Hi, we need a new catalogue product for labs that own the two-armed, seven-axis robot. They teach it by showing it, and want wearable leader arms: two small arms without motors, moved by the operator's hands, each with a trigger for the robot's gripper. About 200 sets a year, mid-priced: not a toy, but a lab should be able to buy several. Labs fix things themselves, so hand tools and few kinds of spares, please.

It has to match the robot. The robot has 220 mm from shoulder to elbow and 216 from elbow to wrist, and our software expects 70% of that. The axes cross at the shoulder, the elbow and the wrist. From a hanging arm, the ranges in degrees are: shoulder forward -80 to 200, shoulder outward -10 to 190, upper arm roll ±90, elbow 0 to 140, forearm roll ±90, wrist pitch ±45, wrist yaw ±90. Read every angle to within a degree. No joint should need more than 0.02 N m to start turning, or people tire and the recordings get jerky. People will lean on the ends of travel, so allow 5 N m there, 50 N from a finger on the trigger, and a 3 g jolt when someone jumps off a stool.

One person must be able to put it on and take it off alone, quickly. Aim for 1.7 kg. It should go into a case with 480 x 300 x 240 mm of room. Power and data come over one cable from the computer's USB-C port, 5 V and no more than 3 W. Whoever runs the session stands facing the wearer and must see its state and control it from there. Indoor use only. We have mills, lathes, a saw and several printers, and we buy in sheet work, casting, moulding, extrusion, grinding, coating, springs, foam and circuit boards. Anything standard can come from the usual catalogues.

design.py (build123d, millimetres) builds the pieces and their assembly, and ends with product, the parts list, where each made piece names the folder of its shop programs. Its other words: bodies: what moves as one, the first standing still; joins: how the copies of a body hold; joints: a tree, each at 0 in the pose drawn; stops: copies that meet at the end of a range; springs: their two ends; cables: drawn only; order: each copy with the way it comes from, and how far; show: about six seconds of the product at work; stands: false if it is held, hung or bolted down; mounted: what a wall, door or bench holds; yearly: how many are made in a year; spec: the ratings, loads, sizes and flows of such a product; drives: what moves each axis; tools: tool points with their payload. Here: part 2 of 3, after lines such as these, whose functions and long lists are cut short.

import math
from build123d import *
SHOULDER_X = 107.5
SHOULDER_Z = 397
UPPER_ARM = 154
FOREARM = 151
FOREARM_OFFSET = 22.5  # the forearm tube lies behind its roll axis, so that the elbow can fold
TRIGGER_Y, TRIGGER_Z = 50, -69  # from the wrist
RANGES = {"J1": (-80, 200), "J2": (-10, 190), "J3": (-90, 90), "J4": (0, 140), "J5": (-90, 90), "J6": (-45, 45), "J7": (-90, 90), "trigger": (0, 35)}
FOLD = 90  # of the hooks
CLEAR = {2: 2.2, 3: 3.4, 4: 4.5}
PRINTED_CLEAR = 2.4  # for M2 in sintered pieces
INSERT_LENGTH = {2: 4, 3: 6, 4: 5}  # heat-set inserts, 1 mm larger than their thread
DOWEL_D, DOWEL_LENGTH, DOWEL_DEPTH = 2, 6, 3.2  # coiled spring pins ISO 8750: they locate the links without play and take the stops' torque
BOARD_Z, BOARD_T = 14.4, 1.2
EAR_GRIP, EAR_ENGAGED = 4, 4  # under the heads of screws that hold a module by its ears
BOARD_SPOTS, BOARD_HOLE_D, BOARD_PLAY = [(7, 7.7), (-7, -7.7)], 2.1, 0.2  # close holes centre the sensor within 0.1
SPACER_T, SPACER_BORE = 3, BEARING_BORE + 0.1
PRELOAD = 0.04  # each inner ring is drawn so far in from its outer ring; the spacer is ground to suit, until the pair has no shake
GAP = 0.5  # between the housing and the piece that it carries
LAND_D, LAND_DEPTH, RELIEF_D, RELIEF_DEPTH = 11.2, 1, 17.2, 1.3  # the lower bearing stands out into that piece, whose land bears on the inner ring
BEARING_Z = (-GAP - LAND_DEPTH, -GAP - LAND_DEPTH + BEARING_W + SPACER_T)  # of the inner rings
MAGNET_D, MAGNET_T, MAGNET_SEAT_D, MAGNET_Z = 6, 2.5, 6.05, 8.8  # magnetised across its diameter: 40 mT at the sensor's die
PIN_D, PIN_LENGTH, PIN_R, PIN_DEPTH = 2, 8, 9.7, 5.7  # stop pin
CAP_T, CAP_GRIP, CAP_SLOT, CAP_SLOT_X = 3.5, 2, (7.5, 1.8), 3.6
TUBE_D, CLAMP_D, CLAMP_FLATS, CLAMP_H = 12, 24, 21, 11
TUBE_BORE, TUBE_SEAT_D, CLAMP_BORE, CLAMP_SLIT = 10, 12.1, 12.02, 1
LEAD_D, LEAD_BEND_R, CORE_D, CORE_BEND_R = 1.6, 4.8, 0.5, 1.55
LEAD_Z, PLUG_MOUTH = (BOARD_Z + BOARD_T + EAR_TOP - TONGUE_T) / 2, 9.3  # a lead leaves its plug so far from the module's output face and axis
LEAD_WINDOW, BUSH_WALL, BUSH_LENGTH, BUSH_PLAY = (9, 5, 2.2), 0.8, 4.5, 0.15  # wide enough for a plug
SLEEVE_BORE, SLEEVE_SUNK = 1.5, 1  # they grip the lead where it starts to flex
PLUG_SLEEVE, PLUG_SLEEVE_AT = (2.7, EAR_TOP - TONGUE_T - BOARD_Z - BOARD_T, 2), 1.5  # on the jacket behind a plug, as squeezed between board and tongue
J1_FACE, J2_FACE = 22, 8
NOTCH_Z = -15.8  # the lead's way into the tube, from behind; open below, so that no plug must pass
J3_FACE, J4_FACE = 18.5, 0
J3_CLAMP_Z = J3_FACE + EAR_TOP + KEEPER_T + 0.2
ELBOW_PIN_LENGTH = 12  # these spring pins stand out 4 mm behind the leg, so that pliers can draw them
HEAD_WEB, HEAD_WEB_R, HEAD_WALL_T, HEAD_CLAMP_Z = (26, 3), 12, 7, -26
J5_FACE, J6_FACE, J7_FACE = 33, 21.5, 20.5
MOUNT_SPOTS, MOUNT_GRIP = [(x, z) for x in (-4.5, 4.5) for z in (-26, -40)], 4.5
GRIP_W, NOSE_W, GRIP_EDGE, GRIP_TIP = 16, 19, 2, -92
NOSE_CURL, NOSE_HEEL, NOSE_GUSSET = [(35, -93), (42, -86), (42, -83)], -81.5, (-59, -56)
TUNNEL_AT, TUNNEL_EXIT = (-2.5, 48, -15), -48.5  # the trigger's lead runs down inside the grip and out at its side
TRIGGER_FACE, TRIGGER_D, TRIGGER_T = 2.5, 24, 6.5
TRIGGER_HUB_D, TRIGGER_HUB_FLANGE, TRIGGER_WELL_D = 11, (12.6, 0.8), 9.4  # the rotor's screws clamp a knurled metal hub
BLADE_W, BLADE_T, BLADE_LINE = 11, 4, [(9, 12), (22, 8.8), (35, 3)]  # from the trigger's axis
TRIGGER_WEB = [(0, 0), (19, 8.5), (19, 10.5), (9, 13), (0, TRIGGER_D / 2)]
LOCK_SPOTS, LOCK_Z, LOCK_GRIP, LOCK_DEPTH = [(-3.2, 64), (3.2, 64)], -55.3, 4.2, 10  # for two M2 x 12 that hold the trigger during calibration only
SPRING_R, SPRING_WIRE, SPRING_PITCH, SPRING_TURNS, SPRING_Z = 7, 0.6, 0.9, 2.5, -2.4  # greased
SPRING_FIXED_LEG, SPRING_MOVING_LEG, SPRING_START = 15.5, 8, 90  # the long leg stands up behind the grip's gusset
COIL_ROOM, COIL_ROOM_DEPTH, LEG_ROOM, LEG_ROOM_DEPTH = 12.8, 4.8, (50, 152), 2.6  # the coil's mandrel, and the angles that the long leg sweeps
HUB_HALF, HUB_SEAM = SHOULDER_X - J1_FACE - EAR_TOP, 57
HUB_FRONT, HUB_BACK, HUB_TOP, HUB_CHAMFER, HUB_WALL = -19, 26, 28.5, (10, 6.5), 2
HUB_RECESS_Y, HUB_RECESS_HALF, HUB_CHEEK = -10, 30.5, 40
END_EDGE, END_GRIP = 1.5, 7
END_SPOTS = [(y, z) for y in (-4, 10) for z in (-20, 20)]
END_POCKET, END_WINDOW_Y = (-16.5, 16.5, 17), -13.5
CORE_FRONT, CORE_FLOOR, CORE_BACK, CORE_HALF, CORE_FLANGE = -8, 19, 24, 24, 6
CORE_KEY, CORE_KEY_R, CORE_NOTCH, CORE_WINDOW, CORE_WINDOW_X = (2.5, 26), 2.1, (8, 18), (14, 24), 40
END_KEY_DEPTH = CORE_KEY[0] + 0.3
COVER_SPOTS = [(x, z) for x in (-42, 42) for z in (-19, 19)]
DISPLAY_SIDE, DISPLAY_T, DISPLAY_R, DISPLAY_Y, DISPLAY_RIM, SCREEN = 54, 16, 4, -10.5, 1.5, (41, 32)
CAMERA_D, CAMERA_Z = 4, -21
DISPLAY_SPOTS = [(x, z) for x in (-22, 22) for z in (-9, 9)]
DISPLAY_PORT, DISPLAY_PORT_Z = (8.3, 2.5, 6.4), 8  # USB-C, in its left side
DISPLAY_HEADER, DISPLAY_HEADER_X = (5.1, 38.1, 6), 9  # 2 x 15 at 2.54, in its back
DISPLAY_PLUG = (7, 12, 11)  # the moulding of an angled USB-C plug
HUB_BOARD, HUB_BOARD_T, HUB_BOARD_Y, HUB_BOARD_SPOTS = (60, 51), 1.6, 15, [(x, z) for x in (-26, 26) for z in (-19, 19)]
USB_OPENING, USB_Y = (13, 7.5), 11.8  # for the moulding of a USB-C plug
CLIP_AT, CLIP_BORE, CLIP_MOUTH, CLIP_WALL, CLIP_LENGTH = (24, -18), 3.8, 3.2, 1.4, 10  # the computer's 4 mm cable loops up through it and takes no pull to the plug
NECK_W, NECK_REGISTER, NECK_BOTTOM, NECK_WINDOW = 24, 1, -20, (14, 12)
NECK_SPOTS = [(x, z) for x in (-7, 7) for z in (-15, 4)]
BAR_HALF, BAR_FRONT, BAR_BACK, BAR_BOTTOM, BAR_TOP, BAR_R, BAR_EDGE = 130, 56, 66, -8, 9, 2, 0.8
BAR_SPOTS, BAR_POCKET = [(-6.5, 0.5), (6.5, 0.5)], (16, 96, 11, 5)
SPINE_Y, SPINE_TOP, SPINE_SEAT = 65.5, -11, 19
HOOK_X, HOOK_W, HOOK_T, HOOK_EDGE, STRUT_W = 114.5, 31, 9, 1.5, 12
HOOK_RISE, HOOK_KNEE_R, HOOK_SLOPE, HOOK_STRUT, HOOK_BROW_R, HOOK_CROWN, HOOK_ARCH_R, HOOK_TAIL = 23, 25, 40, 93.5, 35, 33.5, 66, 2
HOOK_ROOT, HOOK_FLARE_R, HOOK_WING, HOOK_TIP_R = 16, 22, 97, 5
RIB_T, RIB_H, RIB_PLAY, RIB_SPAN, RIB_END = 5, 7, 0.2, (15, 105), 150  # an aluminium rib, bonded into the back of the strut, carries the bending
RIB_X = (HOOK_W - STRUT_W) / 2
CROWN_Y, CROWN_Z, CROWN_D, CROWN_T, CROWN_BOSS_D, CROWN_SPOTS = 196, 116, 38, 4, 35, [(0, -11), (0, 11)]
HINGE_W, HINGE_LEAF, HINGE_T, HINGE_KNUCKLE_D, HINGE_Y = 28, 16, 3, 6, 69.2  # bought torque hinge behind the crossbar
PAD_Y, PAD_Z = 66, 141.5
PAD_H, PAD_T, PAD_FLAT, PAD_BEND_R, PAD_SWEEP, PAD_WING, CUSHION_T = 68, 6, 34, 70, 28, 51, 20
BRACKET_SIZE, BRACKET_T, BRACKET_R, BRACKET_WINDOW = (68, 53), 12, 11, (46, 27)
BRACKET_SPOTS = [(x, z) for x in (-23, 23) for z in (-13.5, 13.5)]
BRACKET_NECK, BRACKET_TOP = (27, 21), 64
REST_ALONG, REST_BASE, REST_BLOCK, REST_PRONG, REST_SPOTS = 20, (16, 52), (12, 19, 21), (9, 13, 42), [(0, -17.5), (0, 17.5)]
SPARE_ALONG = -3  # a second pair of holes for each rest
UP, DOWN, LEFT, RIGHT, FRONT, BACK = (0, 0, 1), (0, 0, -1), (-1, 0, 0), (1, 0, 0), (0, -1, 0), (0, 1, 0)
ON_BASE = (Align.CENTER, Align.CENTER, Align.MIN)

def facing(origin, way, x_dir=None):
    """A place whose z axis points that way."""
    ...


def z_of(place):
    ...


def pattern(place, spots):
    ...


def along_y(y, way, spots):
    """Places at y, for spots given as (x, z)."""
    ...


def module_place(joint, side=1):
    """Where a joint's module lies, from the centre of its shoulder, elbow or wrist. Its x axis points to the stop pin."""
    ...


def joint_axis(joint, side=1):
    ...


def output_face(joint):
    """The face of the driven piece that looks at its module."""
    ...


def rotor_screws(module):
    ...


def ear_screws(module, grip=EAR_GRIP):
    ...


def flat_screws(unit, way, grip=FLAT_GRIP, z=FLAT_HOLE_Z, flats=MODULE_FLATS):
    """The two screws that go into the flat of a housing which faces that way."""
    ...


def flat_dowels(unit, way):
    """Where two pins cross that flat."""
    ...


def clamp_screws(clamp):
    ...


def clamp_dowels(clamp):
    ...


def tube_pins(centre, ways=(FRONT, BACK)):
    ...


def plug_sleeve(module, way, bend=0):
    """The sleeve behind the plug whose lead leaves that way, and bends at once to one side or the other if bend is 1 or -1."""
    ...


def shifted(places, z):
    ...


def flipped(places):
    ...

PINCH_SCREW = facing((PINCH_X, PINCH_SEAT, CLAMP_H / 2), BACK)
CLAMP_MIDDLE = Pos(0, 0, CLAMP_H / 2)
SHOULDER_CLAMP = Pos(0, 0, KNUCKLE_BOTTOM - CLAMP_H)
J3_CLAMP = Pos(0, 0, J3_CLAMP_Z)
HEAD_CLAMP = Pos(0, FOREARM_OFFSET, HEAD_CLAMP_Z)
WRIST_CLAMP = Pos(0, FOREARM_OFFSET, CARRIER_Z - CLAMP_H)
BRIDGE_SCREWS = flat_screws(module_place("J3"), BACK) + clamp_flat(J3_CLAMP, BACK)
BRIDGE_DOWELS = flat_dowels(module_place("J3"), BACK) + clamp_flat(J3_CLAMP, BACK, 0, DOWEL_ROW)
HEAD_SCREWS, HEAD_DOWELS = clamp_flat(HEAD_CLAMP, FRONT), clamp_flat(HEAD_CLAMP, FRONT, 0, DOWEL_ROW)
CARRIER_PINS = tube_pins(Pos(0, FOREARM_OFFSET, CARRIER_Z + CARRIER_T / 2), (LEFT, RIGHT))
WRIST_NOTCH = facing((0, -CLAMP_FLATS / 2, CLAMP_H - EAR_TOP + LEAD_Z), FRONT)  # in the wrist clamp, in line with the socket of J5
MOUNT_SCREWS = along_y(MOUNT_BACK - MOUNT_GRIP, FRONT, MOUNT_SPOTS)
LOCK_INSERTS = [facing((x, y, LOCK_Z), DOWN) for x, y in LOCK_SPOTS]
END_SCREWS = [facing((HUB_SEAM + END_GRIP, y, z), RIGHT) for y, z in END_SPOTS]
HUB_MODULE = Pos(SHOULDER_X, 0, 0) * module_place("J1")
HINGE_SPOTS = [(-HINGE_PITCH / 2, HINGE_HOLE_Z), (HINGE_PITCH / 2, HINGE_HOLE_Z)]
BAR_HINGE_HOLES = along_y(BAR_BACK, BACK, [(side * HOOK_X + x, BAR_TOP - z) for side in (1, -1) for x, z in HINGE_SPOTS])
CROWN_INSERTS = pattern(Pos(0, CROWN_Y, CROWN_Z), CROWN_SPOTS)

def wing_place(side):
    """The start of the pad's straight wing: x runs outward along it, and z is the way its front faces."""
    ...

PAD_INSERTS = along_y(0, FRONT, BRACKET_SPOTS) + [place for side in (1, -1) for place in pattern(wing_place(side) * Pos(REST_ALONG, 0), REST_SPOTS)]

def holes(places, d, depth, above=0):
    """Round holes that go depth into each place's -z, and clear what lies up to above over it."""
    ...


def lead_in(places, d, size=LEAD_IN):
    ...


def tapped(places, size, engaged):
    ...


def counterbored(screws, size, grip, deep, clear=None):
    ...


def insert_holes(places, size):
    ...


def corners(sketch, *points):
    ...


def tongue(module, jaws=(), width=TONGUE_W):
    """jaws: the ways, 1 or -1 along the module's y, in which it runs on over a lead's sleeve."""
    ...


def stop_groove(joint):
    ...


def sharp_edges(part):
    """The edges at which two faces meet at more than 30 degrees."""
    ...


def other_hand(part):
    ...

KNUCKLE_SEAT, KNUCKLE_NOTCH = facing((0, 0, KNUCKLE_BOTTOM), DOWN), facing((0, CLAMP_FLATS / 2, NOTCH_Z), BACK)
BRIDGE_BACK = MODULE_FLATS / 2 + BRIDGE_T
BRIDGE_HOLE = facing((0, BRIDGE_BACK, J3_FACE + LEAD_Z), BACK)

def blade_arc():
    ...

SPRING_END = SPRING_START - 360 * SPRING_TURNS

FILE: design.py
def make_trigger_right():
    face = output_face("trigger")
    side = Plane((TRIGGER_FACE + GAP, TRIGGER_Y, TRIGGER_Z), x_dir=BACK, z_dir=RIGHT)
    with BuildPart() as trigger:
        with BuildSketch(side):
            Circle(TRIGGER_D / 2)
            Polygon(*TRIGGER_WEB, align=None)
        extrude(amount=TRIGGER_T)
        chamfer(trigger.edges().group_by(Axis.X)[-1], 0.8)
        with BuildSketch(side.offset(-TRIGGER_FACE - GAP)):
            SlotArc(blade_arc(), BLADE_T)
        extrude(amount=BLADE_W / 2, both=True)
        stop_groove("trigger")
        holes([face], RELIEF_D, LAND_DEPTH + TRIGGER_HUB_FLANGE[1])
        holes([face], TRIGGER_HUB_D + 0.2, TRIGGER_T)
        with BuildSketch(Plane(face)):  # room for the spring's fixed leg
            Polygon((0, 0), *[Vector(TRIGGER_D, 0).rotate(Axis.Z, angle) for angle in LEG_ROOM], align=None)
            Circle(COIL_ROOM / 2, mode=Mode.SUBTRACT)
        extrude(amount=-LEG_ROOM_DEPTH, mode=Mode.SUBTRACT)
        with BuildSketch(Plane(face * Rot(0, 0, SPRING_END))):  # for its coil, and the slot of its moving leg
            Circle(RELIEF_D / 2)
            with Locations((SPRING_R + SPRING_WIRE / 2, 0)):
                Rectangle(SPRING_WIRE + 0.4, SPRING_MOVING_LEG + 0.3, align=Align.MAX)
            Circle(COIL_ROOM / 2, mode=Mode.SUBTRACT)
        extrude(amount=-COIL_ROOM_DEPTH, mode=Mode.SUBTRACT)
        counterbored(shifted(LOCK_INSERTS, LOCK_GRIP), 2, LOCK_GRIP, TRIGGER_D / 2, PRINTED_CLEAR)
    return trigger.part


def make_trigger_left():
    return other_hand(make_trigger_right())


def spring_path():
    """The wire's centre line about the module's axis, with the leg in the trigger and the leg on the grip."""
    with BuildLine() as path:
        coil = Helix(SPRING_PITCH, SPRING_PITCH * SPRING_TURNS, SPRING_R, center=(0, 0, SPRING_Z - SPRING_PITCH * SPRING_TURNS))
        for end, length in ((0, -SPRING_MOVING_LEG), (1, SPRING_FIXED_LEG)):
            PolarLine(coil @ end, length, 90 + 360 * SPRING_TURNS * end)
    return [Rot(0, 0, SPRING_END) * edge for edge in path.edges()]


def make_trigger_spring_right():
    with BuildPart() as spring:
        coil, moving_leg, fixed_leg = spring_path()
        path = Wire([Edge.make_line(moving_leg @ 1, moving_leg @ 0), coil, fixed_leg])
        with BuildSketch(Plane(path @ 0, z_dir=path % 0)):
            Circle(SPRING_WIRE / 2)
        sweep(path=path)
    return spring.part


def make_trigger_spring_left():
    with BuildPart() as spring:
        mirror(make_trigger_spring_right(), Plane.XZ)
    return spring.part


# ---------------------------------------------------------------- hub and frame


def hub_outline(inset=0):
    """The hub's section, in (y, z)."""
    knee, brow = HUB_TOP - HUB_CHAMFER[1], HUB_FRONT + HUB_CHAMFER[0]
    with BuildSketch() as outline:
        Polygon((HUB_BACK, -HUB_TOP), (HUB_BACK, HUB_TOP), (brow, HUB_TOP), (HUB_FRONT, knee), (HUB_FRONT, -knee), (brow, -HUB_TOP), align=None)
        if inset:
            offset(amount=-inset, kind=Kind.INTERSECTION)
        else:
            fillet(outline.vertices().group_by(Axis.X)[-1], 1.6)
            fillet([corner for corner in outline.vertices() if corner.X < 0], 2.5)
    return outline.sketch


def hub_recess(grown=0):
    with BuildSketch() as outline:
        run, floor = 2 * (HUB_CHEEK - HUB_RECESS_HALF), HUB_RECESS_Y + grown
        half, out = HUB_RECESS_HALF + 0.4 * grown, floor + 2 * (HUB_FRONT - HUB_RECESS_Y)
        Polygon((-half - run, out), (half + run, out), (half, floor), (-half, floor), align=None)
    return outline.sketch


DISPLAY_BACK = DISPLAY_Y + DISPLAY_T


def make_hub_cover():
    half, window = HUB_SEAM - 0.3, DISPLAY_SIDE + 0.6
    with BuildPart() as room:
        extrude(Plane.YZ * hub_outline(HUB_WALL), HUB_SEAM, both=True)
        with Locations((0, HUB_BACK, 0)):
            Box(2 * HUB_SEAM, 4 * HUB_WALL, 2 * (HUB_TOP - HUB_WALL))
        extrude(hub_recess(HUB_WALL), HUB_TOP, both=True, mode=Mode.SUBTRACT)
        with Locations((0, DISPLAY_BACK + HUB_WALL, 0)):  # the display's well
            Box(window + 2 * HUB_WALL, 2 * DISPLAY_T, 2 * HUB_TOP, align=(Align.CENTER, Align.MAX, Align.CENTER), mode=Mode.SUBTRACT)
        holes(along_y(CORE_FLOOR, BACK, COVER_SPOTS), 8, CORE_FLOOR - HUB_FRONT)
        with Locations(*[(x, CORE_FLOOR, math.copysign(HUB_TOP - 4, z)) for x, z in COVER_SPOTS]):  # ribs from the bosses to the walls
            Box(HUB_WALL, CORE_FLOOR - HUB_FRONT, 8, align=(Align.CENTER, Align.MAX, Align.CENTER), mode=Mode.SUBTRACT)
    with BuildPart() as cover:
        extrude(Plane.YZ * hub_outline(), half, both=True)
        extrude(hub_recess(), HUB_TOP, both=True, mode=Mode.SUBTRACT)
        add(room.part, mode=Mode.SUBTRACT)
        with BuildSketch(Plane.XZ.offset(-DISPLAY_BACK)):
            RectangleRounded(window, window, DISPLAY_R + 0.3)
        extrude(amount=2 * DISPLAY_T, mode=Mode.SUBTRACT)
        with BuildSketch(Plane.XZ.offset(-DISPLAY_BACK)):  # opening for the display's serial lead
            RectangleRounded(34, 42, 4)
        extrude(amount=-HUB_WALL, mode=Mode.SUBTRACT)
        with Locations((-window / 2, DISPLAY_BACK, 0)):  # and for its USB plug
            Box(HUB_WALL, DISPLAY_PLUG[2] + 1, DISPLAY_PLUG[1] + 1, align=(Align.MAX, Align.MAX, Align.CENTER), mode=Mode.SUBTRACT)
        holes(along_y(DISPLAY_BACK + HUB_WALL, BACK, DISPLAY_SPOTS), CLEAR[3], HUB_WALL)
        insert_holes(along_y(CORE_FLOOR, BACK, COVER_SPOTS), 3)
        with BuildSketch(Plane((0, USB_Y, -HUB_TOP))):
            RectangleRounded(*USB_OPENING, 2)
        extrude(amount=HUB_WALL, mode=Mode.SUBTRACT)
    return cover.part


def make_hub_back_cover():
    with BuildPart() as cover:
        with BuildSketch(Plane.XZ.offset(-CORE_BACK)):
            RectangleRounded(2 * HUB_SEAM - 0.6, 2 * (HUB_TOP - HUB_WALL) - 0.6, 1)
            with Locations((0, (NECK_BOTTOM + BAR_TOP) / 2)):
                Rectangle(NECK_W + 0.6, BAR_TOP - NECK_BOTTOM + 0.6, mode=Mode.SUBTRACT)
            with Locations(*COVER_SPOTS):
                Circle(CLEAR[3] / 2, mode=Mode.SUBTRACT)
        extrude(amount=CORE_BACK - HUB_BACK)
        with BuildSketch(Plane((CLIP_AT[0], HUB_BACK + CLIP_BORE / 2, CLIP_AT[1]))):
            Circle(CLIP_BORE / 2 + CLIP_WALL)
            Rectangle(CLIP_BORE + 2 * CLIP_WALL, CLIP_BORE / 2, align=(Align.CENTER, Align.MAX))
            Circle(CLIP_BORE / 2, mode=Mode.SUBTRACT)
            Rectangle(CLIP_MOUTH, CLIP_BORE, align=(Align.CENTER, Align.MIN), mode=Mode.SUBTRACT)
        extrude(amount=CLIP_LENGTH / 2, both=True)
    return cover.part


def make_hub_end_plate():
    front, back, half = END_POCKET
    with BuildPart() as plate:
        extrude(Plane.YZ.offset(HUB_SEAM) * hub_outline(), HUB_HALF - HUB_SEAM)
        chamfer(plate.edges().group_by(Axis.X)[-1], END_EDGE)
        tongue(HUB_MODULE, [1])
        with BuildSketch(Plane.YZ.offset(HUB_SEAM)):
            with Locations(((front + back) / 2, 0)):
                RectangleRounded(back - front, 2 * half, 4.5)
        extrude(amount=HUB_HALF - HUB_SEAM - EAR_GRIP, mode=Mode.SUBTRACT)
        with BuildSketch(Plane.YZ.offset(HUB_SEAM)):  # takes the core's key
            with Locations(((CORE_FLOOR + CORE_BACK) / 2, 0)):
                SlotCenterToCenter(CORE_KEY[1] + 2 * CORE_KEY_R, CORE_BACK - CORE_FLOOR + 0.1, rotation=90)
        extrude(amount=END_KEY_DEPTH, mode=Mode.SUBTRACT)
        with BuildSketch(Plane.YZ.offset(HUB_SEAM)):  # the arm's lead leaves here
            with Locations((END_WINDOW_Y, 0)):
                RectangleRounded(*LEAD_WINDOW, rotation=90)
        extrude(amount=HUB_HALF - HUB_SEAM, mode=Mode.SUBTRACT)
        holes(ear_screws(HUB_MODULE), CLEAR[2], EAR_GRIP)
        counterbored(END_SCREWS, 2, END_GRIP, HUB_HALF)
    return plate.part


CORE_END_HOLES = [facing((side * HUB_SEAM, y, z), (side, 0, 0)) for side in (1, -1) for y, z in END_SPOTS]
CORE_BOARD_HOLES, CORE_BOARD_ENGAGED = along_y(HUB_BOARD_Y, FRONT, HUB_BOARD_SPOTS), 5 - HUB_BOARD_T
NECK_SCREWS = along_y(CORE_FLOOR, FRONT, NECK_SPOTS)
COVER_HOLES = along_y(CORE_FLOOR, FRONT, COVER_SPOTS)
NECK_FRONT = CORE_BACK - NECK_REGISTER


def make_hub_core():
    with BuildPart() as core:
        with Locations((0, (CORE_FRONT + CORE_BACK) / 2, 0)):
            Box(2 * HUB_SEAM, CORE_BACK - CORE_FRONT, 2 * CORE_HALF)
        with Locations((0, CORE_FLOOR, 0)):
            Box(2 * (HUB_SEAM - CORE_FLANGE), 2 * CORE_FLOOR, 2 * CORE_HALF, align=(Align.CENTER, Align.MAX, Align.CENTER), mode=Mode.SUBTRACT)
        with Locations((0, CORE_NOTCH[0], 0)):  # the leads pass through the flanges
            Box(2 * HUB_SEAM, 2 * CORE_FLOOR, CORE_NOTCH[1], align=(Align.CENTER, Align.MAX, Align.CENTER), mode=Mode.SUBTRACT)
        with BuildSketch(Plane.XZ.offset(-CORE_FLOOR)) as keyed:
            Rectangle(2 * HUB_SEAM, 2 * CORE_HALF)
            Rectangle(2 * (HUB_SEAM + CORE_KEY[0]), CORE_KEY[1])
            fillet(corners(keyed, *[(x, z) for x in (-HUB_SEAM, HUB_SEAM) for z in (-CORE_KEY[1] / 2, CORE_KEY[1] / 2)]), CORE_KEY_R)
        extrude(amount=CORE_FLOOR - CORE_BACK)
        with BuildSketch(Plane.XZ.offset(-CORE_FLOOR)):
            with Locations((-CORE_WINDOW_X, 0), (CORE_WINDOW_X, 0)):
                RectangleRounded(*CORE_WINDOW, 5.5)
        extrude(amount=CORE_FLOOR - CORE_BACK, mode=Mode.SUBTRACT)
        with BuildSketch(Plane.XZ.offset(-CORE_FLOOR)):
            with Locations(*HUB_BOARD_SPOTS):
                Circle(2.5)
        extrude(amount=CORE_FLOOR - HUB_BOARD_Y)
        with Locations((0, NECK_FRONT, 0)):
            Box(NECK_W + 0.1, NECK_REGISTER, 2 * CORE_HALF, align=(Align.CENTER, Align.MIN, Align.CENTER), mode=Mode.SUBTRACT)
        holes(CORE_END_HOLES, 2, CORE_FLANGE)
        tapped(CORE_BOARD_HOLES, 2, CORE_BOARD_ENGAGED)
        holes(NECK_SCREWS + COVER_HOLES, CLEAR[3], CORE_BACK - CORE_FLOOR)
    return core.part


def make_interface_board():
    with BuildPart() as board:
        with BuildSketch():
            RectangleRounded(*HUB_BOARD, 2)
            with Locations(*HUB_BOARD_SPOTS):
                Circle(CLEAR[2] / 2, mode=Mode.SUBTRACT)
        extrude(amount=HUB_BOARD_T)
    return board.part


def display_port():
    with BuildSketch() as shell:
        SlotOverall(*DISPLAY_PORT[:2])
    return Plane.YZ.offset(-DISPLAY_SIDE / 2) * Pos(0, DISPLAY_PORT_Z) * shell.sketch


def make_display_case():
    """The touch controller: z points out of its screen, and its back is at z = 0."""
    with BuildPart() as case:
        with BuildSketch():
            RectangleRounded(DISPLAY_SIDE, DISPLAY_SIDE, DISPLAY_R)
        extrude(amount=DISPLAY_T)
        fillet(case.edges().group_by(Axis.Z)[-1], 0.6)
        with BuildSketch(Plane.XY.offset(DISPLAY_T)):
            RectangleRounded(DISPLAY_SIDE - 2 * DISPLAY_RIM, DISPLAY_SIDE - 2 * DISPLAY_RIM, DISPLAY_R - DISPLAY_RIM)
        extrude(amount=-1, mode=Mode.SUBTRACT)
        holes(pattern(Rot(180, 0, 0), DISPLAY_SPOTS), 3, 6)
        extrude(display_port(), DISPLAY_PORT[2], mode=Mode.SUBTRACT)
        with Locations((DISPLAY_HEADER_X, 0, 0)):
            Box(*DISPLAY_HEADER, align=ON_BASE, mode=Mode.SUBTRACT)
    return case.part


def make_display_plug():
    """In the display's coordinates; its lead leaves toward the back."""
    with BuildPart() as plug:
        with Locations((-DISPLAY_SIDE / 2, 0, 0.5)):
            Box(*DISPLAY_PLUG, align=(Align.MAX, Align.CENTER, Align.MIN))
        fillet(plug.edges().filter_by(Axis.X), 2)
        extrude(display_port(), DISPLAY_PORT[2] - 0.2)
    return plug.part


def make_display_bezel():
    with BuildPart() as bezel:
        with BuildSketch(Plane.XY.offset(DISPLAY_T)):
            RectangleRounded(DISPLAY_SIDE - 2 * DISPLAY_RIM, DISPLAY_SIDE - 2 * DISPLAY_RIM, DISPLAY_R - DISPLAY_RIM)
            Rectangle(*SCREEN, mode=Mode.SUBTRACT)
            with Locations((0, CAMERA_Z)):
                Circle(CAMERA_D / 2, mode=Mode.SUBTRACT)
        extrude(amount=-1)
    return bezel.part


def make_display_screen():
    with BuildPart() as screen:
        with BuildSketch(Plane.XY.offset(DISPLAY_T - 1)):
            Rectangle(*SCREEN)
        extrude(amount=0.8)
    return screen.part


SPINE_SOCKET = facing((0, SPINE_Y, SPINE_TOP - SPINE_SEAT), DOWN)
NECK_HOLES, NECK_BAR_HOLES = along_y(NECK_FRONT, FRONT, NECK_SPOTS), along_y(BAR_FRONT, BACK, BAR_SPOTS)
NECK_ENGAGED, BAR_ENGAGED, SOCKET_LEAD_IN = 6, 6, 0.5


def make_neck():
    back, bottom = SPINE_Y + 10, SPINE_TOP - SPINE_SEAT
    with BuildPart() as neck:
        with BuildSketch(Plane.XY.offset(bottom)) as plan:
            with Locations((0, NECK_FRONT)):
                Rectangle(NECK_W, back - NECK_FRONT, align=(Align.CENTER, Align.MIN))
            fillet(plan.vertices().group_by(Axis.Y)[-1], 8)
            with Locations((0, (NECK_FRONT + BAR_FRONT) / 2)):
                RectangleRounded(*NECK_WINDOW, 5.5, mode=Mode.SUBTRACT)
        extrude(amount=BAR_TOP - bottom)
        with Locations((0, BAR_FRONT, BAR_BOTTOM)):  # the crossbar lies in this step
            Box(NECK_W, NECK_W, NECK_W, align=(Align.CENTER, Align.MIN, Align.MIN), mode=Mode.SUBTRACT)
        with Locations((0, SPINE_Y - 10, NECK_BOTTOM)):
            Box(NECK_W, SPINE_Y, NECK_W, align=(Align.CENTER, Align.MAX, Align.MAX), mode=Mode.SUBTRACT)
        holes([SPINE_SOCKET], TUBE_SEAT_D, SPINE_SEAT)
        lead_in([SPINE_SOCKET], TUBE_SEAT_D, SOCKET_LEAD_IN)
        tapped(NECK_HOLES, 3, NECK_ENGAGED)
        tapped(NECK_BAR_HOLES, 4, BAR_ENGAGED)
    return neck.part


def make_crossbar():
    start, end, height, depth = BAR_POCKET
    middle = (BAR_TOP + BAR_BOTTOM) / 2
    with BuildPart() as bar:
        with BuildSketch(Plane.XZ.offset(-BAR_FRONT)):
            with Locations((0, middle)):
                RectangleRounded(2 * BAR_HALF, BAR_TOP - BAR_BOTTOM, BAR_R)
        extrude(amount=BAR_FRONT - BAR_BACK)
        chamfer(bar.edges().group_by(Axis.Y)[0], BAR_EDGE)
        with BuildSketch(Plane.XZ.offset(-BAR_BACK)):
            with Locations(((start + end) / 2, middle), (-(start + end) / 2, middle)):
                SlotOverall(end - start, height)
        extrude(amount=depth, mode=Mode.SUBTRACT)
        holes(along_y(BAR_BACK, BACK, BAR_SPOTS), CLEAR[4], BAR_BACK - BAR_FRONT)
        holes(BAR_HINGE_HOLES, 3, BAR_BACK - BAR_FRONT)
    return bar.part


def hook_line(out=0):
    """The hook's centre line in (y, z), or a line so far outside it."""
    with BuildLine(mode=Mode.PRIVATE) as path:
        root = Line((BAR_BACK - HOOK_T / 2 - out, 0), (BAR_BACK - HOOK_T / 2 - out, HOOK_RISE))
        knee = JernArc(root @ 1, root % 1, HOOK_KNEE_R + out, HOOK_SLOPE - 90)
        strut = PolarLine(knee @ 1, HOOK_STRUT, HOOK_SLOPE)
        brow = JernArc(strut @ 1, strut % 1, HOOK_BROW_R + out, -HOOK_SLOPE)
        crown = PolarLine(brow @ 1, HOOK_CROWN, 0)
        arch = JernArc(crown @ 1, crown % 1, HOOK_ARCH_R + out, -90)
        PolarLine(arch @ 1, HOOK_TAIL, -90)
    return path.wire()


def rib_outline(play=0, end=RIB_END):
    """In (y, z); with play, the outline of its slot."""
    inner, outer = hook_line(RIB_PLAY - HOOK_T / 2 - 2 * play), hook_line(RIB_PLAY - HOOK_T / 2 + RIB_H + play)
    with BuildSketch() as outline:
        with BuildLine():
            add([inner, outer])
            Line(inner @ 0, outer @ 0)
            Line(inner @ 1, outer @ 1)
        make_face()
        with Locations((0, RIB_SPAN[0] - play)):
            Rectangle(end, RIB_SPAN[1] - RIB_SPAN[0] + 2 * play, align=Align.MIN, mode=Mode.INTERSECT)
    return outline.sketch


def make_hook_rib():
    with BuildPart() as rib:
        extrude(Plane.YZ * rib_outline(), RIB_T / 2, both=True)
    return rib.part


def make_hook_right():
    waist, path = HOOK_W / 2 - STRUT_W, Plane.YZ * hook_line()
    with BuildPart() as hook:
        with BuildSketch(Plane((0, BAR_BACK - HOOK_T / 2, 0))):
            Rectangle(HOOK_W, HOOK_T)
        sweep(path=path)
        with BuildSketch(Plane.XZ.offset(-BAR_FRONT + 1)) as lower:  # the root flares into the strut
            with Locations((waist, HOOK_ROOT)):
                Rectangle(2 * HOOK_W, HOOK_FLARE_R + 20, align=(Align.MAX, Align.MIN))
            fillet(corners(lower, (waist, HOOK_ROOT)), HOOK_FLARE_R)
        extrude(amount=-4 * HOOK_T, mode=Mode.SUBTRACT)
        slant = Pos(0, BAR_BACK - HOOK_T / 2 + HOOK_KNEE_R, HOOK_RISE) * Rot(HOOK_SLOPE, 0, 0) * Pos(0, 0, HOOK_KNEE_R)
        with BuildSketch(Plane(slant)) as upper:  # and the strut into the arch
            with Locations((waist, 0)):
                Rectangle(2 * HOOK_W, HOOK_WING, align=(Align.MAX, Align.MIN))
            fillet(corners(upper, (waist, HOOK_WING)), HOOK_W - STRUT_W + 1)
        extrude(amount=HOOK_T, both=True, mode=Mode.SUBTRACT)
        with BuildSketch(Plane.XZ.offset(-(path @ 1).Y)):  # the tip's round corners
            with Locations((0, (path @ 1).Z)):
                Rectangle(2 * HOOK_W, 2 * HOOK_TIP_R)
                RectangleRounded(HOOK_W, HOOK_W, HOOK_TIP_R, align=(Align.CENTER, Align.MIN), mode=Mode.SUBTRACT)
        extrude(amount=HOOK_T, both=True, mode=Mode.SUBTRACT)
        fillet([edge for edge in sharp_edges(hook.part) if edge.center().Z > 0.1], HOOK_EDGE)
        extrude(Plane.YZ.offset(RIB_X) * rib_outline(RIB_PLAY, CROWN_Y), RIB_T / 2 + RIB_PLAY, both=True, mode=Mode.SUBTRACT)
        with Locations((0, CROWN_Y, CROWN_Z)):
            Cylinder(CROWN_BOSS_D / 2, HOOK_T, align=(Align.CENTER, Align.CENTER, Align.MAX))
        insert_holes(CROWN_INSERTS + along_y(BAR_BACK, BACK, HINGE_SPOTS), 3)
        holes(along_y(BAR_BACK, BACK, HINGE_SPOTS), CLEAR[3], HOOK_T)
    return hook.part


def make_hook_left():
    return other_hand(make_hook_right())


def make_crown_plate():
    with BuildPart() as plate:
        Cylinder(CROWN_D / 2, CROWN_T, align=ON_BASE)
        chamfer(plate.edges().filter_by(GeomType.CIRCLE), 0.5)
        with Locations(*pattern(Pos(0, 0, CROWN_T), CROWN_SPOTS)):
            CounterSinkHole(CLEAR[3] / 2, 3.36, counter_sink_angle=90)
    return plate.part


def hinge_leaf(way):
    """A leaf of the bought torque hinge, up or down from its axis, which is x."""
    face = BAR_BACK - HINGE_Y
    with BuildSketch() as leaf:
        with Locations((0, way * (HINGE_LEAF + HINGE_KNUCKLE_D / 2 + 0.3) / 2)):
            RectangleRounded(HINGE_W, HINGE_LEAF - HINGE_KNUCKLE_D / 2 - 0.3, 1.5)
        with Locations(*[(x, way * z) for x, z in HINGE_SPOTS]):
            Circle(CLEAR[3] / 2, mode=Mode.SUBTRACT)
    extrude(Plane.XZ.offset(-face) * leaf.sketch, -HINGE_T)


def make_hinge_fixed_leaf():
    face, r = BAR_BACK - HINGE_Y, HINGE_KNUCKLE_D / 2
    with BuildPart() as leaf:
        hinge_leaf(-1)
        with Locations((-HINGE_W * 3 / 8, 0, 0), (HINGE_W * 3 / 8, 0, 0)):
            Cylinder(r, HINGE_W / 4, rotation=(0, 90, 0))
        with Locations((-HINGE_W * 3 / 8 + 0.5, face, -0.5), (HINGE_W * 3 / 8 - 0.5, face, -0.5)):
            Box(HINGE_W / 4 - 1, HINGE_T, r + 1, align=(Align.CENTER, Align.MIN, Align.MAX))
        Cylinder(1.5, HINGE_W, rotation=(0, 90, 0))
        with BuildSketch(Plane.YZ):  # the lug on which the folded leaf stops
            Polygon((face, -r - 0.3), (face, -r - 2.8), (r + 3, -r - 2.8), (r + 3, -face - HINGE_T), (r + 0.5, -face - HINGE_T), (r + 0.5, -r - 0.3), align=None)
        extrude(amount=4, both=True)
    return leaf.part

def make_hinge_moving_leaf():
    face, r = BAR_BACK - HINGE_Y, HINGE_KNUCKLE_D / 2
    with BuildPart() as leaf:
        hinge_leaf(1)
        Cylinder(r, HINGE_W / 2 - 0.2, rotation=(0, 90, 0))
        with Locations((0, face, 0.5)):
            Box(HINGE_W / 2 - 0.2, HINGE_T, r + 1, align=(Align.CENTER, Align.MIN, Align.MIN))
        Cylinder(1.5, HINGE_W, rotation=(0, 90, 0), mode=Mode.SUBTRACT)
    return leaf.part


# ---------------------------------------------------------------- belly pad


def make_spine_bracket():
    width, depth = BRACKET_NECK
    shoulder = BRACKET_SIZE[1] / 2
    with BuildPart() as bracket:
        with BuildSketch(Plane.XZ) as front:
            RectangleRounded(*BRACKET_SIZE, BRACKET_R)
            Rectangle(width, BRACKET_TOP, align=(Align.CENTER, Align.MIN))
            fillet(corners(front, (-width / 2, shoulder), (width / 2, shoulder)), 7)
            with BuildSketch(mode=Mode.SUBTRACT) as window:
                Rectangle(*BRACKET_WINDOW)
                with Locations(*BRACKET_SPOTS):
                    Circle(7.5, mode=Mode.SUBTRACT)
                fillet(window.vertices(), 2.5)
        extrude(amount=BRACKET_T)
        with Locations((0, 0, BRACKET_TOP)):  # the socket stands out over the pad's edge
            Box(width, depth - BRACKET_T, BRACKET_TOP - PAD_H / 2 - 0.5, align=(Align.CENTER, Align.MIN, Align.MAX))
        fillet(bracket.edges().filter_by(Axis.Z).group_by(Axis.Y)[-1], 2.5)
        fillet([edge for edge in bracket.faces().sort_by(Axis.Y)[0].outer_wire().edges() if edge.center().Z < BRACKET_TOP - 0.1], 2.5)
        chamfer(bracket.faces().sort_by(Axis.Z)[-1].edges(), 1)
        socket = Pos(0, SPINE_Y - PAD_Y, BRACKET_TOP)
        holes([socket], TUBE_D + 0.3, SPINE_SEAT)
        lead_in([socket], TUBE_D + 0.3, 0.6)
        holes(along_y(0, BACK, BRACKET_SPOTS), CLEAR[4], BRACKET_T)
    return bracket.part


def pad_layer(near, far):
    """A layer of the pad between two depths behind its front face: flat in the middle, then a bend and a round-ended wing on each side."""
    with BuildPart() as half:
        with Locations((0, near, 0)):
            Box(PAD_FLAT, far - near, PAD_H, align=(Align.MIN, Align.MIN, Align.CENTER))
        revolve(half.faces().sort_by(Axis.X)[-1], Axis((PAD_FLAT, PAD_BEND_R, 0), UP), PAD_SWEEP)
        with BuildSketch(Plane(wing_place(1)).offset(-near)):
            Rectangle(PAD_WING - PAD_H / 2, PAD_H, align=(Align.MIN, Align.CENTER))
            with Locations((PAD_WING - PAD_H / 2, 0)):
                Circle(PAD_H / 2)
            Rectangle(PAD_H, 2 * PAD_H, align=(Align.MAX, Align.CENTER), mode=Mode.SUBTRACT)
        extrude(amount=near - far)
        mirror(about=Plane.YZ)
    return half.part


def make_pad_plate():
    with BuildPart() as plate:
        add(pad_layer(0, PAD_T))
        fillet(sharp_edges(plate.part), 1.5)
        holes(PAD_INSERTS, 5, PAD_T)
        holes([place for side in (1, -1) for place in pattern(wing_place(side) * Pos(SPARE_ALONG, 0), REST_SPOTS)], 5, PAD_T + 1, 1)
    return plate.part


def make_cushion():
    with BuildPart() as cushion:
        add(pad_layer(PAD_T, PAD_T + CUSHION_T))
    return cushion.part


def make_arm_rest():
    """z points away from the pad, and y is upright."""
    with BuildPart() as rest:
        with BuildSketch():
            RectangleRounded(*REST_BASE, 6)
        extrude(amount=BRACKET_T)
        fillet(rest.edges().group_by(Axis.Z)[-1], 1.5)
        for width, height, reach in (REST_BLOCK, REST_PRONG):
            with BuildSketch():
                RectangleRounded(width, height, 2)
            extrude(amount=reach)
            chamfer(rest.edges().group_by(Axis.Z)[-1], 0.8)
        with Locations(*[(side * REST_PRONG[0] / 2, 0, REST_BLOCK[2]) for side in (-1, 1)]):  # a flute along each side of the prong
            Cylinder(1.2, REST_PRONG[2], align=ON_BASE, mode=Mode.SUBTRACT)
        with Locations(*REST_SPOTS):
            Hole(CLEAR[4] / 2)
    return rest.part


# ---------------------------------------------------------------- screws and inserts


def hex_socket(top, key, depth):
    with BuildSketch() as socket:
        RegularPolygon(key / 2, 6, major_radius=False)
    extrude(Pos(0, 0, top) * socket.sketch, -depth, mode=Mode.SUBTRACT)


def make_cap_screw(size, length):
    """ISO 4762"""
    head, key = {2: (3.8, 1.5), 3: (5.5, 2.5), 4: (7, 3)}[size]
    with BuildPart() as screw:
        Cylinder(head / 2, size, align=ON_BASE)
        Cylinder(size / 2, length, align=(Align.CENTER, Align.CENTER, Align.MAX))
        hex_socket(size, key, 0.55 * size)
    return screw.part


def make_button_screw(size, length):
    """ISO 7380"""
    head, key, height = {3: (5.7, 2, 1.65), 4: (7.6, 2.5, 2.2)}[size]
    with BuildPart() as screw:
        with BuildSketch(Plane.XZ):
            with BuildLine():
                Polyline((0.38 * size + 0.2, height), (0, height), (0, -length), (size / 2, -length), (size / 2, 0), (head / 2, 0), (head / 2, 0.15 * height))
                RadiusArc((head / 2, 0.15 * height), (0.38 * size + 0.2, height), -size)
            make_face()
        revolve(axis=Axis.Z)
        hex_socket(height, key, 0.6 * height)
    return screw.part


def make_countersunk_screw(length):
    """ISO 10642, M3"""
    with BuildPart() as screw:
        with BuildSketch(Plane.XZ):
            Polygon((0, 0), (0, -length), (1.5, -length), (1.5, -1.86), (3.36, 0), align=None)
        revolve(axis=Axis.Z)
        hex_socket(0, 2, 1.1)
    return screw.part


def make_insert(size):
    with BuildPart() as insert:
        Cylinder((size + 1) / 2, INSERT_LENGTH[size], align=(Align.CENTER, Align.CENTER, Align.MAX))
        Hole(size / 2)
    return insert.part


# ---------------------------------------------------------------- where each copy goes, and in which order

PLACES, BODIES, JOINS, JOINTS, STOPS, SPRINGS, TOOLS = {}, {"frame": []}, [], [], [], [], []
HUB, PAD = Pos(0, 0, SHOULDER_Z), Pos(0, PAD_Y, PAD_Z)
HANDS = {1: "right", -1: "left"}


def copy(piece, place, body="frame"):
    PLACES.setdefault(piece, []).append(place)
    name = f"{piece}-{len(PLACES[piece])}"
    BODIES.setdefault(body, []).append(name)
    return name


def put(names, way=None, travel=30):
    step = {"put": [names] if isinstance(names, str) else names}
    return step | {"from": [round(v, 4) for v in Vector(way)], "travel": travel} if way else step


def group(name, steps, way=None, travel=30):
    return [{"group": name, "steps": steps}, put("@" + name, way, travel)]


def screws(piece, places, body="frame"):
    return put([copy(piece, place, body) for place in places], z_of(places[0]), 25)


def inserts(size, places, host, body="frame"):
    step = screws(f"Insert M{size}", places, body)
    JOINS.extend([name, host, "press"] for name in step["put"])  # melted in, and held by their knurls
    return step


def liner(piece, place, host, join, body="frame"):
    name = copy(piece, place, body)
    JOINS.append([name, host, join])
    return put(name, z_of(place), 12)


def dowels(places, hosts, body, piece="Spring pin"):
    """Spring pins, each driven in against its place's z axis, and the two pieces that they grip."""
    step = put([copy(piece, place, body) for place in places], z_of(places[0]), 12)
    JOINS.extend([name, host, "press"] for name in step["put"] for host in hosts)
    return step


def module(name, place, fixed, turning):
    """The steps that build one encoder module, and the names of its housing and stop pin."""
    out, into = z_of(place), -z_of(place)
    housing, rotor = copy("Encoder housing", place, fixed), copy("Encoder rotor", place, turning)
    pin = copy("Stop pin", place * Pos(PIN_R, 0, PIN_DEPTH - PIN_LENGTH), fixed)
    magnet = copy("Encoder magnet", place * Pos(0, 0, MAGNET_Z), turning)
    lower, upper = bearings = [[copy("Bearing outer ring", place * Pos(0, 0, z + shift), fixed), copy("Bearing inner ring", place * Pos(0, 0, z), turning)]
                               for z, shift in zip(BEARING_Z, (-PRELOAD, PRELOAD))]
    spacer = copy("Bearing spacer", place * Pos(0, 0, BEARING_Z[1] - SPACER_T), turning)
    JOINS.extend([[pin, housing, "glue"], [magnet, rotor, "glue"]])
    JOINS.extend([[outer, housing, "glue"] for outer, _ in bearings] + [[inner, rotor, "press"] for _, inner in bearings])
    steps = [put(housing), put(pin, into, 12), *group(f"{name} rotor", [put(rotor), put(magnet, out, 10), put(upper, into, 20)], out, 25), put(spacer, into, 15), put(lower, into, 10),
             put(copy("Encoder board", place * Pos(0, 0, BOARD_Z), fixed), out, 10), screws("Screw M2x5", pattern(place * Pos(0, 0, BOARD_Z + BOARD_T), BOARD_SPOTS), fixed)]
    return steps, housing, pin


def centre_of(joint, side):
    drop = {"J1": 0, "J2": 0, "J3": UPPER_ARM, "J4": UPPER_ARM}.get(joint, UPPER_ARM + FOREARM)
    return Pos(side * SHOULDER_X, 0, SHOULDER_Z - drop)


def links_of(side):
    return ["frame"] + [f"{HANDS[side]} {link}" for link in ("shoulder", "upper arm", "elbow", "forearm", "wrist yoke", "wrist link", "grip", "trigger")]


def arm(side):
    """The steps for one shoulder unit and for the arm that hangs on it."""
    hand, links, outward, inward = HANDS[side], links_of(side), (side, 0, 0), (-side, 0, 0)
    _, shoulder, upper, elbow, forearm, yoke, wrist, grip, trigger = links
    at_shoulder, at_elbow, at_wrist = (centre_of(joint, side) for joint in ("J1", "J4", "J6"))
    turned = 90 - 90 * side  # pieces that serve both arms are turned round for the left one
    place = {joint: centre_of(joint, side) * module_place(joint, side) for joint in RANGES}
    driven = {
        "J1": copy(f"Shoulder link {hand}", at_shoulder, shoulder),
        "J2": copy("Shoulder knuckle", at_shoulder, upper),
        "J3": copy(f"Elbow bracket {hand}", at_elbow, elbow),
        "J4": copy(f"Forearm head {hand}", at_elbow, forearm),
        "J5": copy("Wrist yoke", at_wrist * Rot(0, 0, turned), yoke),
        "J6": copy("Wrist link", at_wrist * Rot(0, turned, 0), wrist),
        "J7": copy("Grip mount", at_wrist, grip),
        "trigger": copy(f"Trigger {hand}", at_wrist, trigger),
    }
    handle, spring = copy(f"Grip {hand}", at_wrist, grip), copy(f"Trigger spring {hand}", place["trigger"], trigger)
    hub = copy("Trigger hub", place["trigger"], trigger)
    JOINS.append([hub, driven["trigger"], "glue"])
    # The ways in which the flexing leads leave each module. Those of J3, and the one that comes to J5, are held by grommets.
    leaving = {"J1": [BACK], "J2": [inward, outward], "J3": [], "J4": [UP, DOWN], "J5": [FRONT], "J6": [UP, DOWN], "J7": [inward, outward], "trigger": [FRONT]}
    unit, housing, fitted, closed = {}, {}, {}, {}
    for joint, fixed, turning in zip(RANGES, links, links[1:]):
        name, out = f"{hand} {joint}", z_of(place[joint])
        unit[joint], housing[joint], pin = module(name, place[joint], fixed, turning)
        fitted[joint] = [put(driven[joint], -out, 12), screws("Screw M2x6", rotor_screws(place[joint]), turning)]
        sleeves = [copy("Plug sleeve", plug_sleeve(place[joint], way, side if (joint, way) == ("J7", inward) else 0), fixed) for way in leaving[joint]]
        closed[joint] = [put(sleeves, out, 10) if sleeves else put(copy("Plug keeper", place[joint], fixed), out, 10)]
        if joint not in ("J1", "J3", "J5"):
            closed[joint] += [put(copy("Encoder cap", place[joint], fixed), out, 10), screws("Screw M2x6", ear_screws(place[joint], CAP_GRIP), fixed)]
        JOINTS.append({"name": name, "type": "hinge", "on": fixed, "moves": turning, "at": list(place[joint].position), "axis": joint_axis(joint, side), "range": RANGES[joint], "holds_by": "hand"})
        STOPS.extend({"joint": name, "at": end, "between": [driven[joint], handle if (joint, end) == ("trigger", 0) else pin]} for end in RANGES[joint])
        if joint == "J2":  # the forearm is raised to swing inward past the pad
            JOINTS[-1]["after"] = {f"{hand} J4": 90}
        elif joint in ("J1", "J6"):  # the arm is spread to clear the frame
            JOINTS[-1]["after"] = {f"{hand} J2": 60}
        elif joint in ("J3", "J5", "J7"):  # the handle is dipped to pass under the pad
            JOINTS[-1]["after"] = {f"{hand} J6": 30}

    def clamped(piece, where, tube, way, body, pinned=True):
        """A clamp comes onto its tube, is pinned to it and pinched."""
        collar = copy(piece, where, body)
        JOINS.append([collar, tube, "clamp"])
        pins = [dowels([pin], [collar, tube], body) for pin in tube_pins(where * CLAMP_MIDDLE) if pinned]
        return collar, [put(collar, way, 25), *pins, screws("Screw M2x8", [where * PINCH_SCREW], body)]

    def mounted(joint, way, host, body, more=()):
        """A module comes onto two pins in its seat, and two screws go into its flat."""
        return [dowels(flipped(flat_dowels(place[joint], way)), [host, housing[joint]], body),
                *group(f"{hand} {joint} module", [*unit[joint], *more], -Vector(way), 30), screws("Screw M2x8", flat_screws(place[joint], way), body)]

    end = HUB * Rot(0, turned, 0)
    end_plate = copy("Hub end plate", end)
    shoulder_unit = [put(driven["J1"]), *mounted("J2", inward, driven["J1"], shoulder), *group(f"{hand} J1 module", unit["J1"] + closed["J1"], inward, 12), fitted["J1"][1],
                     put(end_plate, inward, 10), screws("Screw M2x8", ear_screws(place["J1"])),
                     liner("Lead bush", end * facing((HUB_HALF - BUSH_LENGTH, END_WINDOW_Y, 0), LEFT), end_plate, "glue")]
    shoulder_steps = [*group(f"{hand} shoulder unit", shoulder_unit, outward, 20), screws("Screw M2x12", [end * screw for screw in END_SCREWS])]

    # The grommets in metal and carbon are drawn at their squeezed diameter
    upper_tube, bridge = copy("Upper arm tube", at_elbow * J3_CLAMP, upper), copy("Upper arm bridge", at_elbow, upper)
    top_clamp, top_steps = clamped("Shoulder clamp", at_shoulder * SHOULDER_CLAMP, upper_tube, UP, upper)
    low_clamp, low_steps = clamped("Tube clamp", at_elbow * J3_CLAMP, upper_tube, DOWN, upper)
    upper_steps = [put(upper_tube), *top_steps, dowels(clamp_dowels(at_shoulder * SHOULDER_CLAMP), [top_clamp, driven["J2"]], upper), put(driven["J2"], UP, 15),
                   screws("Screw M2x12", clamp_screws(at_shoulder * SHOULDER_CLAMP), upper), liner("Knuckle sleeve", at_shoulder * KNUCKLE_NOTCH, driven["J2"], "press", upper),
                   *low_steps, liner("Upper arm sleeve", at_elbow * J3_CLAMP * facing((0, 0, SLEEVE_SUNK), DOWN), upper_tube, "press", upper),
                   dowels([at_elbow * pin for pin in BRIDGE_DOWELS[2:]], [low_clamp, bridge], upper), put(bridge, BACK, 10),
                   liner("Bridge sleeve", at_elbow * BRIDGE_HOLE, bridge, "press", upper), screws("Screw M2x8", [at_elbow * screw for screw in BRIDGE_SCREWS[2:]], upper),
                   *mounted("J3", BACK, bridge, upper, closed["J3"]), *fitted["J3"]]

    elbow_steps = [*group(f"{hand} J4 module", unit["J4"], outward, 30), dowels(shifted(flat_dowels(place["J4"], BACK), (ELBOW_PIN_LENGTH - DOWEL_LENGTH) / 2), [driven["J3"], housing["J4"]], elbow, "Elbow pin"),
                   screws("Screw M2x8", flat_screws(place["J4"], BACK), elbow), *fitted["J4"]]

    forearm_tube, carrier = copy("Forearm tube", at_wrist * WRIST_CLAMP, forearm), copy("Wrist carrier", at_wrist, forearm)
    _, wrist_steps = clamped("Wrist clamp", at_wrist * WRIST_CLAMP, forearm_tube, DOWN, forearm, pinned=False)
    head_clamp, head_steps = clamped("Tube clamp", at_elbow * HEAD_CLAMP, forearm_tube, UP, forearm)
    forearm_unit = [put(forearm_tube), put(carrier, DOWN, 25), *(dowels([at_wrist * pin], [carrier, forearm_tube], forearm) for pin in CARRIER_PINS), *wrist_steps,
                    put(copy("Wrist sleeve", at_wrist * WRIST_CLAMP * WRIST_NOTCH, forearm), FRONT, 12), screws("Screw M2x12", clamp_screws(at_wrist * WRIST_CLAMP), forearm),
                    *group(f"{hand} J5 module", unit["J5"] + closed["J5"], DOWN, 25), screws("Screw M2x8", ear_screws(place["J5"]), forearm), *head_steps,
                    liner("Forearm sleeve", at_elbow * HEAD_CLAMP * Pos(0, 0, CLAMP_H - SLEEVE_SUNK), forearm_tube, "press", forearm),
                    dowels([at_elbow * pin for pin in HEAD_DOWELS], [head_clamp, driven["J4"]], forearm)]

    tips = [list((place["trigger"] * Pos(tip.X, side * tip.Y, tip.Z)).position) for tip in (leg @ 1 for leg in spring_path()[:0:-1])]
    SPRINGS.append({"copy": spring, "from": [grip, tips[0]], "to": [trigger, tips[1]]})
    TOOLS.append({"on": handle, "at": list((at_wrist * Pos(0, NOSE_CURL[0][0] - 1, GRIP_TIP)).position), "payload_kg": 0})
    trigger_screws = flat_screws(place["trigger"], FRONT)
    grip_unit = [put(handle), inserts(2, shifted([at_wrist * screw for screw in MOUNT_SCREWS], -MOUNT_GRIP), handle, grip), inserts(2, [at_wrist * insert for insert in LOCK_INSERTS], handle, grip),
                 liner("Grip sleeve", at_wrist * Pos(side * TUNNEL_AT[0], *TUNNEL_AT[1:]), handle, "press", grip), screws("Limiter", trigger_screws, grip),
                 *group(f"{hand} trigger module", unit["trigger"], inward, 30), screws("Screw M2x8", trigger_screws, grip),
                 *group(f"{hand} trigger unit", [put(driven["trigger"]), put(hub, inward, 15), put(spring, inward, 15)], outward, 20), fitted["trigger"][1]]

    limb = [*upper_steps, *elbow_steps, *group(f"{hand} forearm unit", forearm_unit, BACK, 45), screws("Screw M2x8", [at_elbow * screw for screw in HEAD_SCREWS], forearm),
            *fitted["J5"], *mounted("J6", UP, driven["J5"], yoke), *fitted["J6"], *mounted("J7", inward, driven["J6"], wrist), *fitted["J7"],
            *group(f"{hand} grip unit", grip_unit, BACK, 15), screws("Screw M2x8", [at_wrist * screw for screw in MOUNT_SCREWS], grip),
            *closed["J4"], *closed["J6"], *closed["J7"], *closed["trigger"]]
    return shoulder_steps, [*group(f"{hand} arm", limb, FRONT, 70), fitted["J2"][1], *closed["J2"]]


def hook(side):
    hand, root = HANDS[side], HUB * Pos(side * HOOK_X, 0, BAR_TOP)
    body, axis = f"{hand} hook", root * Pos(0, HINGE_Y, 0)
    arch, leaves = copy(f"Hook {hand}", root, body), [copy("Hinge fixed leaf", axis), copy("Hinge moving leaf", axis, body)]
    crown = [root * insert for insert in CROWN_INSERTS]
    upper, lower = ([root * place for place in along_y(BAR_BACK, BACK, [(x, way * z) for x, z in HINGE_SPOTS])] for way in (1, -1))
    JOINTS.append({"name": f"{hand} fold", "type": "hinge", "on": "frame", "moves": body, "at": list(axis.position), "axis": LEFT, "range": [0, FOLD], "holds_by": leaves})
    STOPS.extend([{"joint": f"{hand} fold", "at": 0, "between": [arch, "Crossbar-1"]}, {"joint": f"{hand} fold", "at": FOLD, "between": leaves}])
    rib = copy("Hook rib", root * Pos(side * RIB_X, 0, 0), body)
    JOINS.append([rib, arch, "glue"])
    steps = [put(arch), {"put": [rib], "path": [[0, 30, 0], [side * HOOK_W, 30, 0]]}, inserts(3, crown, arch, body), inserts(3, upper, arch, body), put(copy("Crown plate", root * Pos(0, CROWN_Y, CROWN_Z), body), UP, 10),
             screws("Crown screw M3x8", shifted(crown, CROWN_T), body)]
    return [put(leaves, BACK, 15), screws("Button screw M3x12", shifted(lower, HINGE_T)), *group(f"{hand} hook unit", steps, UP, 30), screws("Button screw M3x12", shifted(upper, HINGE_T), body)]


def frame():
    """The steps of the whole product."""
    core, cover, plate, bracket = copy("Hub core", HUB), copy("Hub cover", HUB), copy("Pad plate", PAD), copy("Spine bracket", PAD)
    neck, cushion = copy("Neck", HUB), copy("Cushion", PAD)
    spine = copy("Spine tube", Pos(0, SPINE_Y, PAD_Z + BRACKET_TOP - SPINE_SEAT))
    JOINS.extend([[spine, neck, "glue"], [spine, bracket, "glue"], [cushion, plate, "glue"]])
    on_hub = lambda places: [HUB * place for place in places]
    shoulders, limbs = zip(*(arm(side) for side in HANDS))
    display = [copy(f"Display {part}", HUB * facing((0, DISPLAY_BACK, 0), FRONT)) for part in ("case", "bezel", "screen")]
    plug = copy("Display plug", HUB * facing((0, DISPLAY_BACK, 0), FRONT))
    JOINS.append([plug, display[0], "press"])
    front = [put(cover), inserts(3, on_hub(along_y(CORE_FLOOR, BACK, COVER_SPOTS)), cover), put(display, FRONT, 25),
             screws("Button screw M3x6", on_hub(along_y(DISPLAY_BACK + HUB_WALL, BACK, DISPLAY_SPOTS))), {"put": [plug], "path": [[-10, 0, 0], [-10, 40, 0]]}]
    pad_inserts = [PAD * place for place in PAD_INSERTS]
    pad = [put(plate), *(inserts(4, places, plate) for places in (pad_inserts[:4], pad_inserts[4:6], pad_inserts[6:])), put(cushion, BACK, 60),
           put(bracket, FRONT, 20), screws("Pad screw M4x16", shifted(pad_inserts[:4], BRACKET_T))]
    for side, places in zip(HANDS, (pad_inserts[4:6], pad_inserts[6:])):
        seat = PAD * wing_place(side) * Pos(REST_ALONG, 0)
        pad += [put(copy("Arm rest", seat), z_of(seat), 15), screws("Pad screw M4x16", shifted(places, BRACKET_T))]
    return [put(core), *shoulders[0], *shoulders[1], put(copy("Hub back cover", HUB), BACK, 10), put(neck, BACK, 15), screws("Screw M3x10", on_hub(NECK_SCREWS)),
            put(copy("Interface board", HUB * facing((0, HUB_BOARD_Y, 0), FRONT)), FRONT, 40), screws("Screw M2x5", on_hub(shifted(CORE_BOARD_HOLES, HUB_BOARD_T))),
            *group("hub front", front, FRONT, 55), screws("Button screw M3x12", on_hub(along_y(HUB_BACK, BACK, COVER_SPOTS))),
            put(spine, DOWN, 25), *group("pad", pad, DOWN, 25), *limbs[0], *limbs[1],
            put(copy("Crossbar", HUB), UP, 25), screws("Screw M4x16", on_hub(along_y(BAR_BACK, BACK, BAR_SPOTS))), *hook(1), *hook(-1)]


# Each lead is threaded as its tube or grommet is fitted. It is plugged into J1, J3 or J5 as that module goes in, while its other end is still free,
# and into the others on the finished arm, before their caps go on. The lead from J1 is first laid over, round and under that module; the order leaves the leads out
ORDER = frame()

# Supply: 5 V, 0.6 A from the computer, through the USB-C socket and a 1.1 A resettable fuse on the interface board. There are no motors or brakes,
# and the stop button is the follower's.
# Display controller, 5 V 0.2 A, dimmed to 0.15 A: a four-core lead from the interface board, with the USB pair, to the USB-C port in its side, and a five-core one
# with the serial lines to the header in its back.
# Encoders, 5 V 25 mA each, with a 3.3 V regulator on each board: one chain for each arm, of four-core AWG 30 leads (5 V, ground, RS-485 pair), from the
# interface board by J1, J2, the upper tube, J3, J4, the forearm tube, J5, J6 and J7 to the trigger. Each lead has a keyed plug at both ends,
# and a grommet or a clamped sleeve holds its jacket on each side of the joint that it crosses. The small plugs are left out
# The leads and their slack loops
AT_J1, AT_J2, AT_J3, AT_J4 = -J1_FACE - LEAD_Z, J2_FACE + LEAD_Z, J3_FACE + LEAD_Z, J4_FACE + LEAD_Z  # the plane of each module's plugs
AT_J5, AT_J6, AT_J7, AT_TRIGGER = J5_FACE + LEAD_Z, -J6_FACE - LEAD_Z, J7_FACE - LEAD_Z, TRIGGER_FACE - LEAD_Z
PAST_SLEEVE, BENT = PLUG_MOUTH + PLUG_SLEEVE_AT + PLUG_SLEEVE[2] / 2, PLUG_MOUTH + LEAD_BEND_R
JACKET_END, IN_CHANNEL = (2, "J3", (0, 0, J3_CLAMP_Z + SLEEVE_SUNK), DOWN), AT_J3 + 2 * CORE_BEND_R
WRAP_R = 25  # of the turn round J1, with the arm hanging
# Each point: the link that it goes with, the joint from whose centre it is measured, its place and its direction.
# A service loop is held only by the sleeves at its two ends, and is free to move between them.
LOOPS = {
    # 153 long: one turn round the module, in the gap between hub and shoulder link; it opens as the arm is raised forward
    "J1": [(0, "J1", (AT_J1, PAST_SLEEVE, 0), BACK), (0, "J1", (-38, 20, 7), (0.1, 0.2, 1)), (0, "J1", (-36, 0, WRAP_R), FRONT),
           (1, "J1", (-32, 0, -WRAP_R), BACK), (1, "J1", (-27, 20, -12), (0.5, 0.6, 1)), (1, "J1", (-PAST_SLEEVE, AT_J2, 0), RIGHT)],
    # 56 long, behind the knuckle
    "J2": [(1, "J2", (PAST_SLEEVE, AT_J2, 0), RIGHT), (1, "J2", (18, 32, -2), (-0.2, 1, -0.5)),
           (2, "J2", (-2, 17, -18), (0.4, -1, 0.5)), (2, "J2", (0, CLAMP_FLATS / 2, NOTCH_Z), FRONT)],
    # 105 long: an arch beside the tube clamp
    "J3": [(2, "J3", (0, BRIDGE_BACK, AT_J3), BACK), (2, "J3", (2, 27, 41), (0.5, 0.3, 1)),
           (3, "J3", (10, -15, 43), (-0.2, -0.2, -1)), (3, "J3", (21, -6, 21), (-0.1, 1, -1)), (3, "J3", (AT_J4, 0, PAST_SLEEVE), DOWN)],
    # 54 long, under the elbow
    "J4": [(3, "J4", (AT_J4, 0, -PAST_SLEEVE), DOWN), (3, "J4", (18, 2, -17), (0.5, 1, -0.9)),
           (4, "J4", (9, 24, -5), (-1, -0.1, 0)), (4, "J4", (0, FOREARM_OFFSET, HEAD_CLAMP_Z + CLAMP_H - SLEEVE_SUNK), DOWN)],
    # 100 long: a bow over the yoke
    "J5": [(4, "J5", (0, -PAST_SLEEVE, AT_J5), FRONT), (4, "J5", (6, -23, 53), (-0.1, -1, 0.5)),
           (5, "J5", (-40, -2, 17), (1, 0.8, -0.8)), (5, "J5", (AT_J6, 0, PAST_SLEEVE), DOWN)],
    # 57 long, under the wrist link; its second sleeve lies in the bend behind the plug
    "J6": [(5, "J6", (AT_J6, 0, -PAST_SLEEVE), DOWN),
           (6, "J6", (-8, 0, -16), (0, 0.3, 1)), (6, "J6", (-BENT, AT_J7, -LEAD_BEND_R), UP), (6, "J6", (-PLUG_MOUTH, AT_J7, 0), RIGHT)],
    # 84 long: it meets the axis behind the grip mount
    "J7": [(6, "J7", (PAST_SLEEVE, AT_J7, 0), RIGHT), (6, "J7", (24, 25, 6), (0.3, 1, 0.9)),
           (7, "J7", (0, TUNNEL_AT[1], 0), (-0.6, -0.2, -1)), (7, "J7", TUNNEL_AT, DOWN)],
}
